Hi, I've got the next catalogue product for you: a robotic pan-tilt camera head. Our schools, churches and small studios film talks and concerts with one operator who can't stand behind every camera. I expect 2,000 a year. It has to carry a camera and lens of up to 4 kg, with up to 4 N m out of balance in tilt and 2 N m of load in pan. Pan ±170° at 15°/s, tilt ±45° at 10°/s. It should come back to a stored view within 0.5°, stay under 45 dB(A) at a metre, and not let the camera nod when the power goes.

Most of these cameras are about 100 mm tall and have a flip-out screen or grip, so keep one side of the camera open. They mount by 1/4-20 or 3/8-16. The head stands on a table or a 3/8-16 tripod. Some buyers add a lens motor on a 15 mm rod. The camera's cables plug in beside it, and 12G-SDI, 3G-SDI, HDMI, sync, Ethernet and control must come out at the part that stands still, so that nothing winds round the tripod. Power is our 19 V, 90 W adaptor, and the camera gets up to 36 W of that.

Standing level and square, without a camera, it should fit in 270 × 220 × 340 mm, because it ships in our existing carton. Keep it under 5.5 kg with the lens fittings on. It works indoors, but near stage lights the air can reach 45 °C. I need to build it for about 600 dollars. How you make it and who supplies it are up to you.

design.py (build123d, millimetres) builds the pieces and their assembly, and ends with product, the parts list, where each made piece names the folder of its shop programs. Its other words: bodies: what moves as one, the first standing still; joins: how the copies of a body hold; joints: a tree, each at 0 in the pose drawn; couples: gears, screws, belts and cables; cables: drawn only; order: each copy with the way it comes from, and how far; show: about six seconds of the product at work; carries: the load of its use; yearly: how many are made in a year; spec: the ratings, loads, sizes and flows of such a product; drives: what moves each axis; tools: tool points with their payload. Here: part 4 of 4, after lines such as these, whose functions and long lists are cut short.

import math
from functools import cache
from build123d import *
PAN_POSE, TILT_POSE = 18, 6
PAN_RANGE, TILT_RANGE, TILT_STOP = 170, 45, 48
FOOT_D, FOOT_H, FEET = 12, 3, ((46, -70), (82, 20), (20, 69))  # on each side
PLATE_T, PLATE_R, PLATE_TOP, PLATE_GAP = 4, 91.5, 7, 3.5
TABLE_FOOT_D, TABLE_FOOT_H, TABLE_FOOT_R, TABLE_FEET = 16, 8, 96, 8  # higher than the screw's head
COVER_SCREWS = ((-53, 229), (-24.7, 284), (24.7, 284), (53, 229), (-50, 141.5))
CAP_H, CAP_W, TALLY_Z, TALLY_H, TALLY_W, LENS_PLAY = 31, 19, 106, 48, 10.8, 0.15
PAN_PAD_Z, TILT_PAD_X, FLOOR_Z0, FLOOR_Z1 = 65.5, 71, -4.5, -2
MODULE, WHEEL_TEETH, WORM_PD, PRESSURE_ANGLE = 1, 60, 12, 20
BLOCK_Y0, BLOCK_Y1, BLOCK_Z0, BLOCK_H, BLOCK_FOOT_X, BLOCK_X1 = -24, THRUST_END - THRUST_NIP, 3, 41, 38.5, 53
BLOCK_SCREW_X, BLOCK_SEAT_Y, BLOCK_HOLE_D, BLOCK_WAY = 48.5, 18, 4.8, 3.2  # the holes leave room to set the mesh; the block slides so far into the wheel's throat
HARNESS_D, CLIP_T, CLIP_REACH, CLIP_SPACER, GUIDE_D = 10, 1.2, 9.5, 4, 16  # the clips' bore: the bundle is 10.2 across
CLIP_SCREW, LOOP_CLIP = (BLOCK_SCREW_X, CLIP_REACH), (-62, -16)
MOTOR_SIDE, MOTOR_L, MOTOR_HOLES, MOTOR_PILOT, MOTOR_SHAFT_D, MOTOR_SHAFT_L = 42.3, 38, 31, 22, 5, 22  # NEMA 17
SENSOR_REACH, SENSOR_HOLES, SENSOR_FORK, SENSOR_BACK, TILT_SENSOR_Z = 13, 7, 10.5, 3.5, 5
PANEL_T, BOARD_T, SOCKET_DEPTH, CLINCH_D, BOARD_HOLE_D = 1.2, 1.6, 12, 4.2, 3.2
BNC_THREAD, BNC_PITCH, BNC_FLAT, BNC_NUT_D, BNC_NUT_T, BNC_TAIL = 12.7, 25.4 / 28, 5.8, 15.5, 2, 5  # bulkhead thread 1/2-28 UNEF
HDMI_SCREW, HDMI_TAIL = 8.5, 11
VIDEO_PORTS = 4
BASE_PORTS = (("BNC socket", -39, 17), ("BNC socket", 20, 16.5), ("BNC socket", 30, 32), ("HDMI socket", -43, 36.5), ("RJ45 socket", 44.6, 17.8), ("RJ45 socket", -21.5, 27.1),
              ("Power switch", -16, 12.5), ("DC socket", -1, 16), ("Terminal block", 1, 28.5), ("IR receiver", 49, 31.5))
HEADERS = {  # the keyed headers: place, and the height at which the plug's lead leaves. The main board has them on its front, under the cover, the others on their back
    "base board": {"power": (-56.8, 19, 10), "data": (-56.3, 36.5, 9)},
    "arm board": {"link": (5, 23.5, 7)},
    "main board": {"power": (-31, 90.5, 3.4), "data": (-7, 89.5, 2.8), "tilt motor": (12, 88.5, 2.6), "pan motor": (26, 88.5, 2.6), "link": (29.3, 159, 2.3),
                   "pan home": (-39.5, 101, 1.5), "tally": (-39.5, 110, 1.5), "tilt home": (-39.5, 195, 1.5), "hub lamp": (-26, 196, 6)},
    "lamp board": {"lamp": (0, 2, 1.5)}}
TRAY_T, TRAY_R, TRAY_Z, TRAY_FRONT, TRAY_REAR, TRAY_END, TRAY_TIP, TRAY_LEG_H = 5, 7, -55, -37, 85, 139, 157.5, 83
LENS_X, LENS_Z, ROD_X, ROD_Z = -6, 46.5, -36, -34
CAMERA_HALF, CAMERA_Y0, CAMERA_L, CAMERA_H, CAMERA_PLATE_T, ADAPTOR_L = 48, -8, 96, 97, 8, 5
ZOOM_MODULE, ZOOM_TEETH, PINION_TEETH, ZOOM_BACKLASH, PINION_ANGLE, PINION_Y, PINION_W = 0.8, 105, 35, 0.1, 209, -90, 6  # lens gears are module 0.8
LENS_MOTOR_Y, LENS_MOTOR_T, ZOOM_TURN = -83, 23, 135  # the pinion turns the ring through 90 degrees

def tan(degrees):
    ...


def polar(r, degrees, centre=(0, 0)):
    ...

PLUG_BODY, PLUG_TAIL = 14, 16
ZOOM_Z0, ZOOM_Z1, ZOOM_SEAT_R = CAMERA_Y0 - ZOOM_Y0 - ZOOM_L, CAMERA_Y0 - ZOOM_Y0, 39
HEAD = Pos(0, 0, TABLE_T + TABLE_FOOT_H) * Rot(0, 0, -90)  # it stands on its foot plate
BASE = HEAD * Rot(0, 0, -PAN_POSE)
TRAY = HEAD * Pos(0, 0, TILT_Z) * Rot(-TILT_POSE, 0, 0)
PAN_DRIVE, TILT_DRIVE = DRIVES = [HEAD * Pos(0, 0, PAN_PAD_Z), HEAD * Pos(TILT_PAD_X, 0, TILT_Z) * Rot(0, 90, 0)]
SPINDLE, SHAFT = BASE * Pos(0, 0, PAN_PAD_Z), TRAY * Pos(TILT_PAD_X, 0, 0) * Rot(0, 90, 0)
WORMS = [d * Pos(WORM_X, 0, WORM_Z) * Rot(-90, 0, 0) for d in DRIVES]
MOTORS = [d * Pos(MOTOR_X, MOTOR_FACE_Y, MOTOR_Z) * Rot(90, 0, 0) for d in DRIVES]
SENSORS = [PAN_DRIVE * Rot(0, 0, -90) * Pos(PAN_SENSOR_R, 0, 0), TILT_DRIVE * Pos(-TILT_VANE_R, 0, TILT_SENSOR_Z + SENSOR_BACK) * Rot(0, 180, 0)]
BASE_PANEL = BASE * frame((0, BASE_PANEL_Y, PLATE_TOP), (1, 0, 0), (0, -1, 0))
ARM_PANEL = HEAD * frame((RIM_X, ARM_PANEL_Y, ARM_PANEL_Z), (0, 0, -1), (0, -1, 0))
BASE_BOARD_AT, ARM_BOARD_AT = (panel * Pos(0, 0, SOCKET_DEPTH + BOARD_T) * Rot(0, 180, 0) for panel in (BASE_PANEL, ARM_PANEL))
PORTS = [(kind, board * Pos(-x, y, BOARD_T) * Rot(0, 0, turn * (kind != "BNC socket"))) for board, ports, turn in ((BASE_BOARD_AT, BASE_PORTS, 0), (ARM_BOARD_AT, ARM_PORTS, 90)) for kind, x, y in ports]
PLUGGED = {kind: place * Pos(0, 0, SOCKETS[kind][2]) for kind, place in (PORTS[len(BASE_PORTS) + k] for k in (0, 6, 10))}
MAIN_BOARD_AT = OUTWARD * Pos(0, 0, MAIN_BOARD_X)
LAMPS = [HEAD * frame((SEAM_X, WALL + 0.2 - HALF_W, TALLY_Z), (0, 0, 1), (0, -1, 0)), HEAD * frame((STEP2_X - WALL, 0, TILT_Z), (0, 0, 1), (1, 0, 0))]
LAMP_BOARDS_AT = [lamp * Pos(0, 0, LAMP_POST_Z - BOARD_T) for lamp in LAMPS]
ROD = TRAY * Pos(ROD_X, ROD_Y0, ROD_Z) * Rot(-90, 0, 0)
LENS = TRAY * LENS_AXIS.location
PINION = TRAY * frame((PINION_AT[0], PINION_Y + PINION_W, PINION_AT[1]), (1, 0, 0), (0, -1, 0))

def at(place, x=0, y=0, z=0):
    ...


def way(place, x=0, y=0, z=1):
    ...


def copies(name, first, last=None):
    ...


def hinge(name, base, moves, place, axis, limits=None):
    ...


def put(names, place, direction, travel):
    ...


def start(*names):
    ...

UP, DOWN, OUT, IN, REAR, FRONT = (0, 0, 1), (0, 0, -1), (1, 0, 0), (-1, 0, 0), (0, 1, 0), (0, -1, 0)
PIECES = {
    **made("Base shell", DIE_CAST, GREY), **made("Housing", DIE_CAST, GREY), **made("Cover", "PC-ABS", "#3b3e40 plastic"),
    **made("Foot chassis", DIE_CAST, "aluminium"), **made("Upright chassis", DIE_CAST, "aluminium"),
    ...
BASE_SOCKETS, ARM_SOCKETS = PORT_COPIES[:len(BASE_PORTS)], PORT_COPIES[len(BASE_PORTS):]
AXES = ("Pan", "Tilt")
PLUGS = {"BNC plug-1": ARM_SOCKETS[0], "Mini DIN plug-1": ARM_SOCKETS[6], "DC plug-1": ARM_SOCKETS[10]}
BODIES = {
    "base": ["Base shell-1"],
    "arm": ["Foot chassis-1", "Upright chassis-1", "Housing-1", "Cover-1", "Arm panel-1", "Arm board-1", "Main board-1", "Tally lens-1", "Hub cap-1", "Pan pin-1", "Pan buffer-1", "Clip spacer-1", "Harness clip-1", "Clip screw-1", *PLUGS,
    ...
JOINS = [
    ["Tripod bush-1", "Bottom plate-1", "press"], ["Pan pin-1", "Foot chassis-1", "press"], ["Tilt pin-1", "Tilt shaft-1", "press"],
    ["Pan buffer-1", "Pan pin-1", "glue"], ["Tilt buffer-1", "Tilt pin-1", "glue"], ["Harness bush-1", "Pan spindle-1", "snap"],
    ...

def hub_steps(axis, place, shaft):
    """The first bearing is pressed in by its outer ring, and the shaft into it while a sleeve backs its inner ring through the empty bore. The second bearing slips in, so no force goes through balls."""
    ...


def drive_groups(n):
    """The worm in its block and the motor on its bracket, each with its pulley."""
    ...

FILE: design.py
def drive_steps(n, wheel):
    """The wheel goes on its shaft, and the worm slides into mesh and is dowelled from below. The mesh screw is run in until the worm is tight at the wheel's highest place and backed off
    a third of a turn, which gives the backlash; the block is clamped against it. Last come motor and belt, and the bracket's screws are tightened with 15 N in each strand."""
    axis, place, pair = AXES[n - 1], DRIVES[n - 1], (2 * n - 1, 2 * n)
    return [put(f"Home sensor-{n}", place, UP, 45), put(copies("Sensor screw", *pair), place, UP, 15),
            put(f"{axis} wave washer-1", place, UP, 15), put(wheel, place, UP, 25), put(copies("Wheel screw", 4 * n - 3, 4 * n), place, UP, 15),
            {"put": [f"@{axis} worm"], "path": [way(place, BLOCK_WAY, 0, 0), way(place, 0, 0, 55)]}, put(f"Block dowel-{n}", place, DOWN, 20), put(f"Mesh screw-{n}", place, OUT, 12),
            put(copies("Block screw", *pair), place, UP, 50), put(f"@{axis} motor", place, UP, 60),
            {"put": [f"{axis} belt-1"], "in_place": "wound"},  # the belt is endless: it is slipped on with the motor slid in
            put(copies("Bracket screw", *pair), place, UP, 50)]


def panel_group(side, place, posts, ports, more=()):
    """The board with its sockets, behind its panel."""
    return [{"group": f"{side} ports", "steps": [start(f"{side} board-1"), put(ports[VIDEO_PORTS:], place, DOWN, 15)]},
            {"group": f"{side} panel", "steps": [start(f"{side} panel-1"), put(copies("Clinch standoff", *posts), place, DOWN, 15), *more,
                                                 put(f"@{side} ports", place, UP, 40), put(copies("Board screw", *posts), place, UP, 12)]}]


def video_nuts(n, place):
    return [put(copies("BNC nut", 3 * n - 2, 3 * n), place, DOWN, 20), put(f"Socket screw-{n}", place, DOWN, 10)]


def lamp_group(n, lens):
    return {"group": lens, "steps": [start(f"{lens}-1"), put(f"Lamp board-{n}", LAMPS[n - 1], DOWN, 10), put(copies("Lamp screw", 2 * n - 1, 2 * n), LAMPS[n - 1], DOWN, 10)]}


# The worms are greased. Set screws, the screws of both drives and the tray's screws go in with medium-strength threadlocker. The retainers' screws are tightened in turn to 1 N m.
ORDER = [
    *drive_groups(1), *drive_groups(2), lamp_group(1, "Tally lens"), lamp_group(2, "Hub cap"), *panel_group("Arm", ARM_PANEL, (5, 7), ARM_SOCKETS),
    {"group": "Tilt shaft", "steps": [start("Tilt shaft-1"), put(["Tilt pin-1", "Wheel dowel-2"], SHAFT, UP, 45), put("Tilt buffer-1", SHAFT, UP, 40)]},
    {"group": "Tilt wheel", "steps": [start("Tilt wheel-1"), put("Tilt vane-1", SHAFT, DOWN, 10), put(copies("Vane screw", 2), SHAFT, DOWN, 20)]},
    {"group": "Upright", "steps": [start("Upright chassis-1"), *hub_steps("Tilt", TILT_DRIVE, "@Tilt shaft"), *drive_steps(2, "@Tilt wheel")]},
    {"group": "Spindle", "steps": [start("Pan spindle-1"), put("Wheel dowel-1", BASE, UP, 12)]},
    {"group": "Chassis", "steps": [start("Foot chassis-1"), put(["Pan pin-1", *copies("Chassis dowel", 2)], HEAD, UP, 40), put("Pan buffer-1", HEAD, DOWN, 12),
                                   *hub_steps("Pan", PAN_DRIVE, "@Spindle"), *drive_steps(1, "Pan wheel-1"),
                                   # The six leads of the harness go through the spindle's open bore one by one, the HDMI lead first, with their sockets loose; the split bush is sprung round them afterwards
                                   put("Harness bush-1", BASE, DOWN, 20), put("Clip spacer-1", HEAD, UP, 8), put("Harness clip-1", HEAD, UP, 15), put("Clip screw-1", HEAD, UP, 25),
                                   put("@Upright", HEAD, UP, 60), put(copies("Chassis screw", 4), HEAD, DOWN, 20), put("Base shell-1", BASE, DOWN, 20), put(copies("Spindle screw", 4), BASE, DOWN, 20)]},
    # The base panel takes the harness's lower sockets where they hang out of the base shell
    *panel_group("Base", BASE_PANEL, (1, 4), BASE_SOCKETS, [put(BASE_SOCKETS[:VIDEO_PORTS], BASE_PANEL, UP, 20), *video_nuts(1, BASE_PANEL),
                                                            put("Guard bar-1", BASE_PANEL, DOWN, 10), put(copies("Guard screw", 2), BASE_PANEL, UP, 10)]),
    {"group": "Cover", "steps": [start("Cover-1"), put("@Hub cap", HEAD, IN, 50)]},
    {"group": "Camera", "steps": [start("Camera plate-1", "Camera body-1", "Lens mount-1", "Lens barrel-1", "Lens glass-1", "Zoom ring-1"), put("Thread adaptor-1", TRAY, DOWN, 12),
                                  put("Riser-1", TRAY, DOWN, 15), put(copies("Riser screw", 2), TRAY, DOWN, 60)]},
    {"group": "Rod", "steps": [start("Rod-1"), put("Rod plug-1", TRAY, FRONT, 12), put("Rod plug-2", TRAY, REAR, 12)]},
    {"group": "Tray", "steps": [start("Tray-1"), put("Mat-1", TRAY, UP, 10)]},
    {"group": "Foot plate", "steps": [start("Foot plate-1"), put(copies("Table foot", TABLE_FEET), BASE, DOWN, 5)]},
    start("Bottom plate-1"), put("Tripod bush-1", BASE, UP, 12), put(copies("Rubber foot", 2 * len(FEET)), BASE, DOWN, 5),
    put("@Base panel", BASE, UP, 15), put(copies("Panel screw", 2), BASE, UP, 50), put("Rest screw-1", BASE, DOWN, 10), put("Harness clip-2", BASE, UP, 15), put("Loop screw-1", BASE, UP, 15),
    put("@Chassis", BASE, UP, 65), put([*copies("Base screw", 3), "Base screw-5"], BASE, UP, 30), put(copies("Panel screw", 5, 6), BASE, REAR, 25),
    {"put": ["Base screw-4"], "path": [way(HEAD, 0, 0, 25), way(HEAD, 45, 0, 0)]},  # it lies under the arm, which is panned aside for the driver
    put("Housing-1", HEAD, IN, 200), put(copies("Housing screw", 4), HEAD, OUT, 50), put("@Arm panel", HEAD, OUT, 55), put(copies("Panel screw", 3, 4), HEAD, OUT, 50),
    # The harness's upper sockets go into the fitted arm panel from the open side, the inner row first
    *({"put": [port], "path": [way(ARM_PANEL, 0, 0, 17), way(HEAD, 50, 0, 0)]} for port in ARM_SOCKETS[:VIDEO_PORTS]), *video_nuts(2, ARM_PANEL),
    put("@Tally lens", HEAD, OUT, 30), put(copies("Spacer post", 4), HEAD, OUT, 55), put("Main board-1", HEAD, OUT, 15), put(copies("Board screw", 8, 11), HEAD, OUT, 12),
    put("@Cover", HEAD, OUT, 70), put(copies("Cover screw", len(COVER_SCREWS)), HEAD, OUT, 70),
    put("@Tray", HEAD, IN, 20), put(copies("Tray screw", 4), HEAD, IN, 20), put("@Camera", TRAY, UP, 60), put(copies("Camera screw", 2), TRAY, DOWN, 20),
    put("@Rod", TRAY, FRONT, 70), put(copies("Thumb screw", 2), TRAY, IN, 15), put(list(PLUGS), HEAD, REAR, 25),
    {**put(["Lens motor-1", "Lens pinion-1"], TRAY, FRONT, 110), "turn": {"at": at(ROD), "axis": way(ROD), "angle": -20}},
    put("Foot washer-1", BASE, DOWN, 10), put("@Foot plate", BASE, DOWN, 20), put("Foot screw-1", BASE, DOWN, 25),
]


def path(body, place, *points):
    """Corners (x, y, z), or with a bend radius of their own."""
    return [(body, Vector(at(place, *p[:3])), *p[3:]) for p in points]


def header(body, board, place, name, *steps):
    """Where a lead leaves its plug, and points so far from there in the board's frame."""
    x, y, high = HEADERS[board][name]
    level = BOARD_T + high if board == "main board" else -high
    return path(body, place, *((x + dx, y + dy, level + dz) for dx, dy, dz in (steps or [(0, 0, 0)])))


def rounded(bend, *parts):
    """The stations (body, place, heading) of a way along the corners of its parts, each rounded to the bend's radius."""
    bends = [(*corner, bend)[:3] for part in parts for corner in part]
    ways = [(b[1] - a[1]).normalized() for a, b in zip(bends, bends[1:])]
    through = [(*bends[0][:2], ways[0])]
    for (body, spot, radius), a, b in zip(bends[1:], ways, ways[1:]):
        reach = radius * tan(a.get_angle(b) / 2)
        through += [(body, spot - a * reach, a), (body, spot + b * reach, b)]
    return [*through, (*bends[-1][:2], ways[-1])]


def cable(d, through, finish="black rubber"):
    apart = [now for now, after in zip(through, through[1:]) if (after[1] - now[1]).length > 0.3] + through[-1:]
    return {"d": d, "finish": finish, "through": [[body, [round(v, 3) for v in spot], [round(v, 4) for v in ahead]] for body, spot, ahead in apart]}


def lead(d, bend, *parts, finish="black rubber"):
    return cable(d, rounded(bend, *parts), finish)


def in_arm(*points):
    return path("arm", HEAD, *points)


def in_base(*points):
    return path("base", BASE, *points)


def to_main(name, *steps):
    return header("arm", "main board", MAIN_BOARD_AT, name, *steps)


def from_below(name, edge, run):
    """Up into a side-entry header, so far from the main board's lower edge."""
    return to_main(name, (0, -edge - run, 0), (0, -edge, 0))


def to_base(name, run):
    return header("base", "base board", BASE_BOARD_AT, name, (0, 0, -run), (0, 0, 0))


def to_port(k, run):
    """Into the tail of a video socket; the arm's ports follow the base's."""
    kind, place = PORTS[k]
    tail = BNC_TAIL if kind == "BNC socket" else HDMI_TAIL
    return path("base" if k < len(BASE_PORTS) else "arm", place, (0, 0, -tail - run), (0, 0, -tail))


# The harness is gripped by two clips only. Between them its 570 lie loose: down the spindle, and in one and a half turns on the base's floor, which wind and unwind like a clock spring.
# Even if all of the pan went into twist, that would be 300 degrees a metre
CLIP_Z, LOOP_Z = PAN_PAD_Z + BLOCK_H + CLIP_SPACER + CLIP_T + HARNESS_D / 2, PLATE_TOP + CLIP_T + HARNESS_D / 2
TRUNK = rounded(17, in_arm((CLIP_SCREW[0] + 4, 0, CLIP_Z), (0, 0, CLIP_Z)),
                in_base((0, 0, LOOP_Z + 7), (0, -44, LOOP_Z + 2, 22), (-45, -44, LOOP_Z, 22), (-45, 16.5, LOOP_Z, 30), (64, 16.5, LOOP_Z + 0.5, 32.5), (64, -66, LOOP_Z, 50),
                        (LOOP_CLIP[0], -66, LOOP_Z, 45), (LOOP_CLIP[0], LOOP_CLIP[1] + 4, LOOP_Z)))
ARM_VIDEO = len(BASE_PORTS)
# Each cable: its diameter, its place in the bundle (radius, angle), and at each end how far it runs on past the clip and its way from there to its plug or socket.
# The video leads lie in service loops between the two motors, so that their sockets can be drawn out of the arm panel and clear of the housing
HARNESS = {
    "power": (4, 2.32, 90, (11, in_arm((93, -27, 118), (101, -31, 71)) + from_below("power", 6.5, 12)), (8, in_base((-33, 9, 24), (-12, 9, 25)) + to_base("power", 12))),
    "data": (4, 2.32, 210, (4, in_arm((99, -25, 113), (109, -23, 68)) + from_below("data", 5.5, 9)), (8, in_base((-45, 8, 27), (12, 8, 33)) + to_base("data", 11))),
    "HDMI": (3.8, 2.25, 330, (13, in_arm((105, -25, 124), (119, -20, 114), (113, 6, 112)) + to_port(ARM_VIDEO + 3, 6)), (11, in_base((-57, 5, 19)) + to_port(3, 9))),
    "12G": (2.6, 3.8, 270, (19, in_arm((96, -3, 116), (116, -3, 118), (117, 9, 116), (97, 28, 114)) + to_port(ARM_VIDEO, 4)), (13, in_base((-48, 16, 19)) + to_port(0, 4))),
    "3G": (2.6, 3.8, 30, (9, in_arm((105, 3, 121), (118, 4, 124), (115, 17, 133), (101, 27, 132)) + to_port(ARM_VIDEO + 1, 6)), (9, in_base((-37, 12, 20), (-14, 16, 22)) + to_port(1, 7))),
    "sync": (2.6, 3.8, 150, (2, in_arm((64, -7, 120), (102, -23, 127), (118, -23, 128)) + to_port(ARM_VIDEO + 2, 2)), (7, in_base((-44, -1, 24), (-2, 7, 35)) + to_port(2, 16))),
}


def harness(d, reach, angle, upper, lower):
    offset, laid = Vector(way(HEAD, 0, *polar(reach, angle))), []
    for (body, spot, ahead), (_, _, before) in zip(TRUNK, TRUNK[:1] + TRUNK):
        if before.cross(ahead).length > 1e-6:
            offset = offset.rotate(Axis((0, 0, 0), before.cross(ahead)), before.get_angle(ahead))
        laid.append((body, spot + offset, ahead))
    (top, first, down), (bottom, last, onward) = laid[0], laid[-1]
    return cable(d, rounded(3.05 * d, upper[1][::-1], [(top, first - down * upper[0]), (top, first)]) + laid + rounded(3.05 * d, [(bottom, last), (bottom, last + onward * lower[0])], lower[1]))


def from_motor(n, run):
    socket_x = MOTOR_SIDE / 2 + 4
    return path("arm", MOTORS[n - 1], (socket_x, 0, 4.5 - MOTOR_L), (socket_x + run, 0, 4.5 - MOTOR_L))


def from_sensor(n, run):
    return path("arm", SENSORS[n - 1], (4.5, -3.2, SENSOR_BACK / 2), (4.5, -3.2 - run, SENSOR_BACK / 2))


def round_edge(name, pin=0):
    """Round the main board's front edge into a side-entry header."""
    return to_main(name, (-11 - pin, pin, -10.5), (-11 - pin, pin, 0), (-3.5, pin, 0))


def from_lamp(n, pin):
    """One wire, so far from the middle of its plug."""
    return header("arm", "lamp board", LAMP_BOARDS_AT[n - 1], "lamp", (pin, 2.5, 0), (pin, 6.3, 0))


def from_angled(kind, run):
    return path("arm", PLUGGED[kind], (-PLUG_TAIL, 0, PLUG_BODY - 5), (-PLUG_TAIL - run, 0, PLUG_BODY - 5))


CAMERA_BACK, LINK_Z = CAMERA_Y0 + CAMERA_L, HEADERS["main board"]["link"][1]
CABLES = [
    *(harness(*run) for run in HARNESS.values()),
    lead(2.2, 6.7, from_motor(1, 8), in_arm((112, 16, 71)), from_below("pan motor", 4.5, 15)),
    lead(2.2, 6.7, from_motor(2, 3), in_arm((107, 14, 110), (111, 12, 77)), from_below("tilt motor", 4.5, 7)),
    lead(1.6, 5, from_sensor(1, 6), in_arm((-9.2, -37.5, 82), (88, -38, 82), (108, -40, 90)), round_edge("pan home"), finish="grey plastic"),
    lead(1.6, 5, from_sensor(2, 14), in_arm((92, -28, 274), (92, -46, 250), (92, -46, 195)), round_edge("tilt home"), finish="grey plastic"),
    *(lead(0.9, 3, from_lamp(1, pin), in_arm((88.7, -42, TALLY_Z + pin), (104, -42, TALLY_Z + 4 + pin)), round_edge("tally", pin), finish=f"{colour} plastic") for pin, colour in ((-1.5, "orange"), (-0.5, "red"), (0.5, "green"))),
    # The hub lamp's lead hangs in a loop before the main board, so that the cover can be held 150 away and unplugged
    *(lead(0.9, 3, from_lamp(2, pin), in_arm((113.9, -9 - pin, 203), (130, -9 - pin, 203), (130, -9 - pin, 135 + pin)), to_main("hub lamp", (pin, -61 + pin, 3.2), (pin, 0, 3.2), (pin, 0, 0)), finish=f"{colour} plastic")
      for pin, colour in ((-1.5, "orange"), (1.5, "blue"))),
    lead(1.6, 5, to_main("link", (5.7, 0, 0), (11.2, 0, 0)), in_arm((111.5, 40.5, LINK_Z), (111.5, 30, LINK_Z)), header("arm", "arm board", ARM_BOARD_AT, "link", (0, 0, -8.4), (0, 0, 0)), finish="grey plastic"),
    # The three outer leads hang in loops behind the arm. With the lens down at its stop they still pass the tray's rear edge with 60 or more to spare
    lead(4, 20, path("arm", PLUGGED["BNC socket"], (0, 0, PLUG_BODY), (0, 0, PLUG_BODY + 24)), in_arm((75, 130, 75), (20, 140, 75)),
         path("tray", TRAY, (20, 128, -20), (20, 118, 45), (20, CAMERA_BACK, 45))),
    lead(3.5, 20, from_angled("DC socket", 25), in_arm((45, 125, 95), (0, 140, 95)), path("tray", TRAY, (0, 126, -25), (0, 118, 25), (0, CAMERA_BACK, 25))),
    lead(3, 14, from_angled("Mini DIN socket", 18), in_arm((20, 90, 110), (-70, 120, 115)),
         path("tray", TRAY, (-70, TRAY_REAR + 25, -46), (-70, LENS_MOTOR_Y + LENS_MOTOR_T, -46))),
]

product = {
    "name": "Robotic pan-tilt camera head",
    "yearly": 2000,
    "pieces": PIECES,
    "bodies": BODIES,
    "joins": JOINS,
    "joints": [
        hinge("pan", "base", "arm", PAN_DRIVE, UP, [-PAN_RANGE - PAN_POSE, PAN_RANGE - PAN_POSE]),
        hinge("tilt", "arm", "tray", TILT_DRIVE, DOWN, [-TILT_RANGE - TILT_POSE, TILT_RANGE - TILT_POSE]),
        hinge("zoom", "tray", "lens pinion", PINION, UP, [-ZOOM_TURN, ZOOM_TURN]),
        hinge("zoom ring", "tray", "zoom ring", LENS * Pos(0, 0, ZOOM_Z0), UP),  # its end stops lie inside the lens
        *(hinge(f"{axis.lower()} {part}", "arm", f"{axis.lower()} {part}", place, direction) for part, places, direction in (("worm", WORMS, UP), ("rotor", MOTORS, DOWN)) for axis, place in zip(AXES, places)),
    ],
    "couples": [
        *({"follows": f"{axis.lower()} worm", "drive": axis.lower(), "ratio": WHEEL_TEETH, "between": [f"Worm-{n}", f"{axis} wheel-1"]} for n, axis in enumerate(AXES, 1)),
        *({"follows": f"{axis.lower()} rotor", "drive": f"{axis.lower()} worm", "between": [f"Motor pulley-{n}", f"{axis} pulley-1"], "belt": f"{axis} belt-1"} for n, axis in enumerate(AXES, 1)),
        {"follows": "zoom ring", "drive": "zoom", "ratio": -PINION_TEETH / ZOOM_TEETH, "between": ["Zoom ring-1", "Lens pinion-1"]},
    ],
    # The greased worms give 45 %. Through 120:1 and 180:1, and with the bearings' drag, the peaks ask 0.2 N m of the motor, and the drivers' current is limited to that.
    # At 13 N m the worm takes 430 N of thrust and 160 N of push, and its belt pulls with 50 N
    "drives": [{"joint": "pan", "by": ["Motor-1", "Motor rotor-1"], "rated": 6, "peak": 9, "speed": 15},
               {"joint": "tilt", "by": ["Motor-2", "Motor rotor-2"], "rated": 9, "peak": 13, "speed": 10},
               {"joint": "zoom", "by": ["Lens motor-1", "Lens pinion-1"], "rated": 0.5, "peak": 1, "speed": 180}],
    "tools": [{"on": "Tray-1", "at": at(TRAY, LENS_X, 0, LENS_Z), "payload_kg": 4}],

    # Rails: VIN 14 to 20 V, 90 W at most, from the 19 V adaptor, by DC socket, 6.3 A fuse and power switch on the base board, then the harness's power cable to the main board.
    #   There: +12V 5 A (TPS54560B) and +24V 1.5 A (LM3478), either to the camera (36 W) by link cable and 6 A selector. Each has its own electronic fuse at the source:
    #   3.6 to 4.1 A (ADM1270) before six 1 A cores, and 1.8 to 2 A (TPS26600) before four;
    #   +12V also to the lens motor (1 A; 1.5 A resettable fuse, three cores) and the base's terminals (0.75 A; 1.1 A resettable fuse);
    #   PORT_5V 0.5 A (TPS560200, from +12V; it limits under 1 A) for zoom socket and USB port only;
    #   +5V 1 A (TPS5430) for lamps, home sensors and infrared receiver; +3V3 0.5 A (AMS1117) for processor, Ethernet switch and serial ports.
    # Pan and tilt motor, 0.6 A a phase, 0.8 A at most and none at rest: a TMC2226 each (2 A, from VIN), by a four-wire lead; its stall output stops the axis. Past 20 degrees of tilt, a load reading above 6 N m runs the tray back to 20; below 2 degrees a second, where the reading is too faint, the current is halved instead. The worms hold the axes, so there are no brakes.
    # Home sensors: three-wire leads to inputs of the processor. Lamps: +5V and a wire for each colour to a low-side switch. Lens motor: its own driver, +12V and RS-232 from the remote socket.
    # The power switch cuts VIN and so all drives; the drivers' enable line is pulled off whenever the watchdog resets the processor. There is no fan.
    # Ethernet, RS-422, tally and infrared run in the harness's data cable. A three-port switch (KSZ8863) joins the base's Ethernet socket, the camera's and the processor.
    # TVS arrays guard the USB port at its socket (USBLC6-2SC6) and both RS-422 pairs where they enter the main board (an SM712 each).
    # HDMI, 12G-SDI, 3G-SDI and sync touch no board: each is one unbroken lead of its own impedance, under 1 m long, from a socket in the arm panel to a socket in the base panel.
    "cables": CABLES,
    "order": ORDER,
    "show": [{"move": {"pan": -70, "tilt": -25}, "seconds": 1.5}, {"move": {"zoom": ZOOM_TURN, "tilt": 30}, "seconds": 1.5}, {"move": {"pan": 110, "tilt": -10, "zoom": -ZOOM_TURN}, "seconds": 2.5}, {"move": {"pan": 0, "tilt": 0, "zoom": 0}, "seconds": 1.5}],
    "spec": {"grams": 4800, "volts": 19, "watts": 90, "mates": [["Tripod bush-1", "3/8-16"], ["Riser-1", "1/4-20"]], "loads": [{"joint": "tilt", "newton_metres": 4}, {"joint": "pan", "newton_metres": 2}]},
    "carries": [{"on": ["Tray-1"], "newtons": 40}],
}
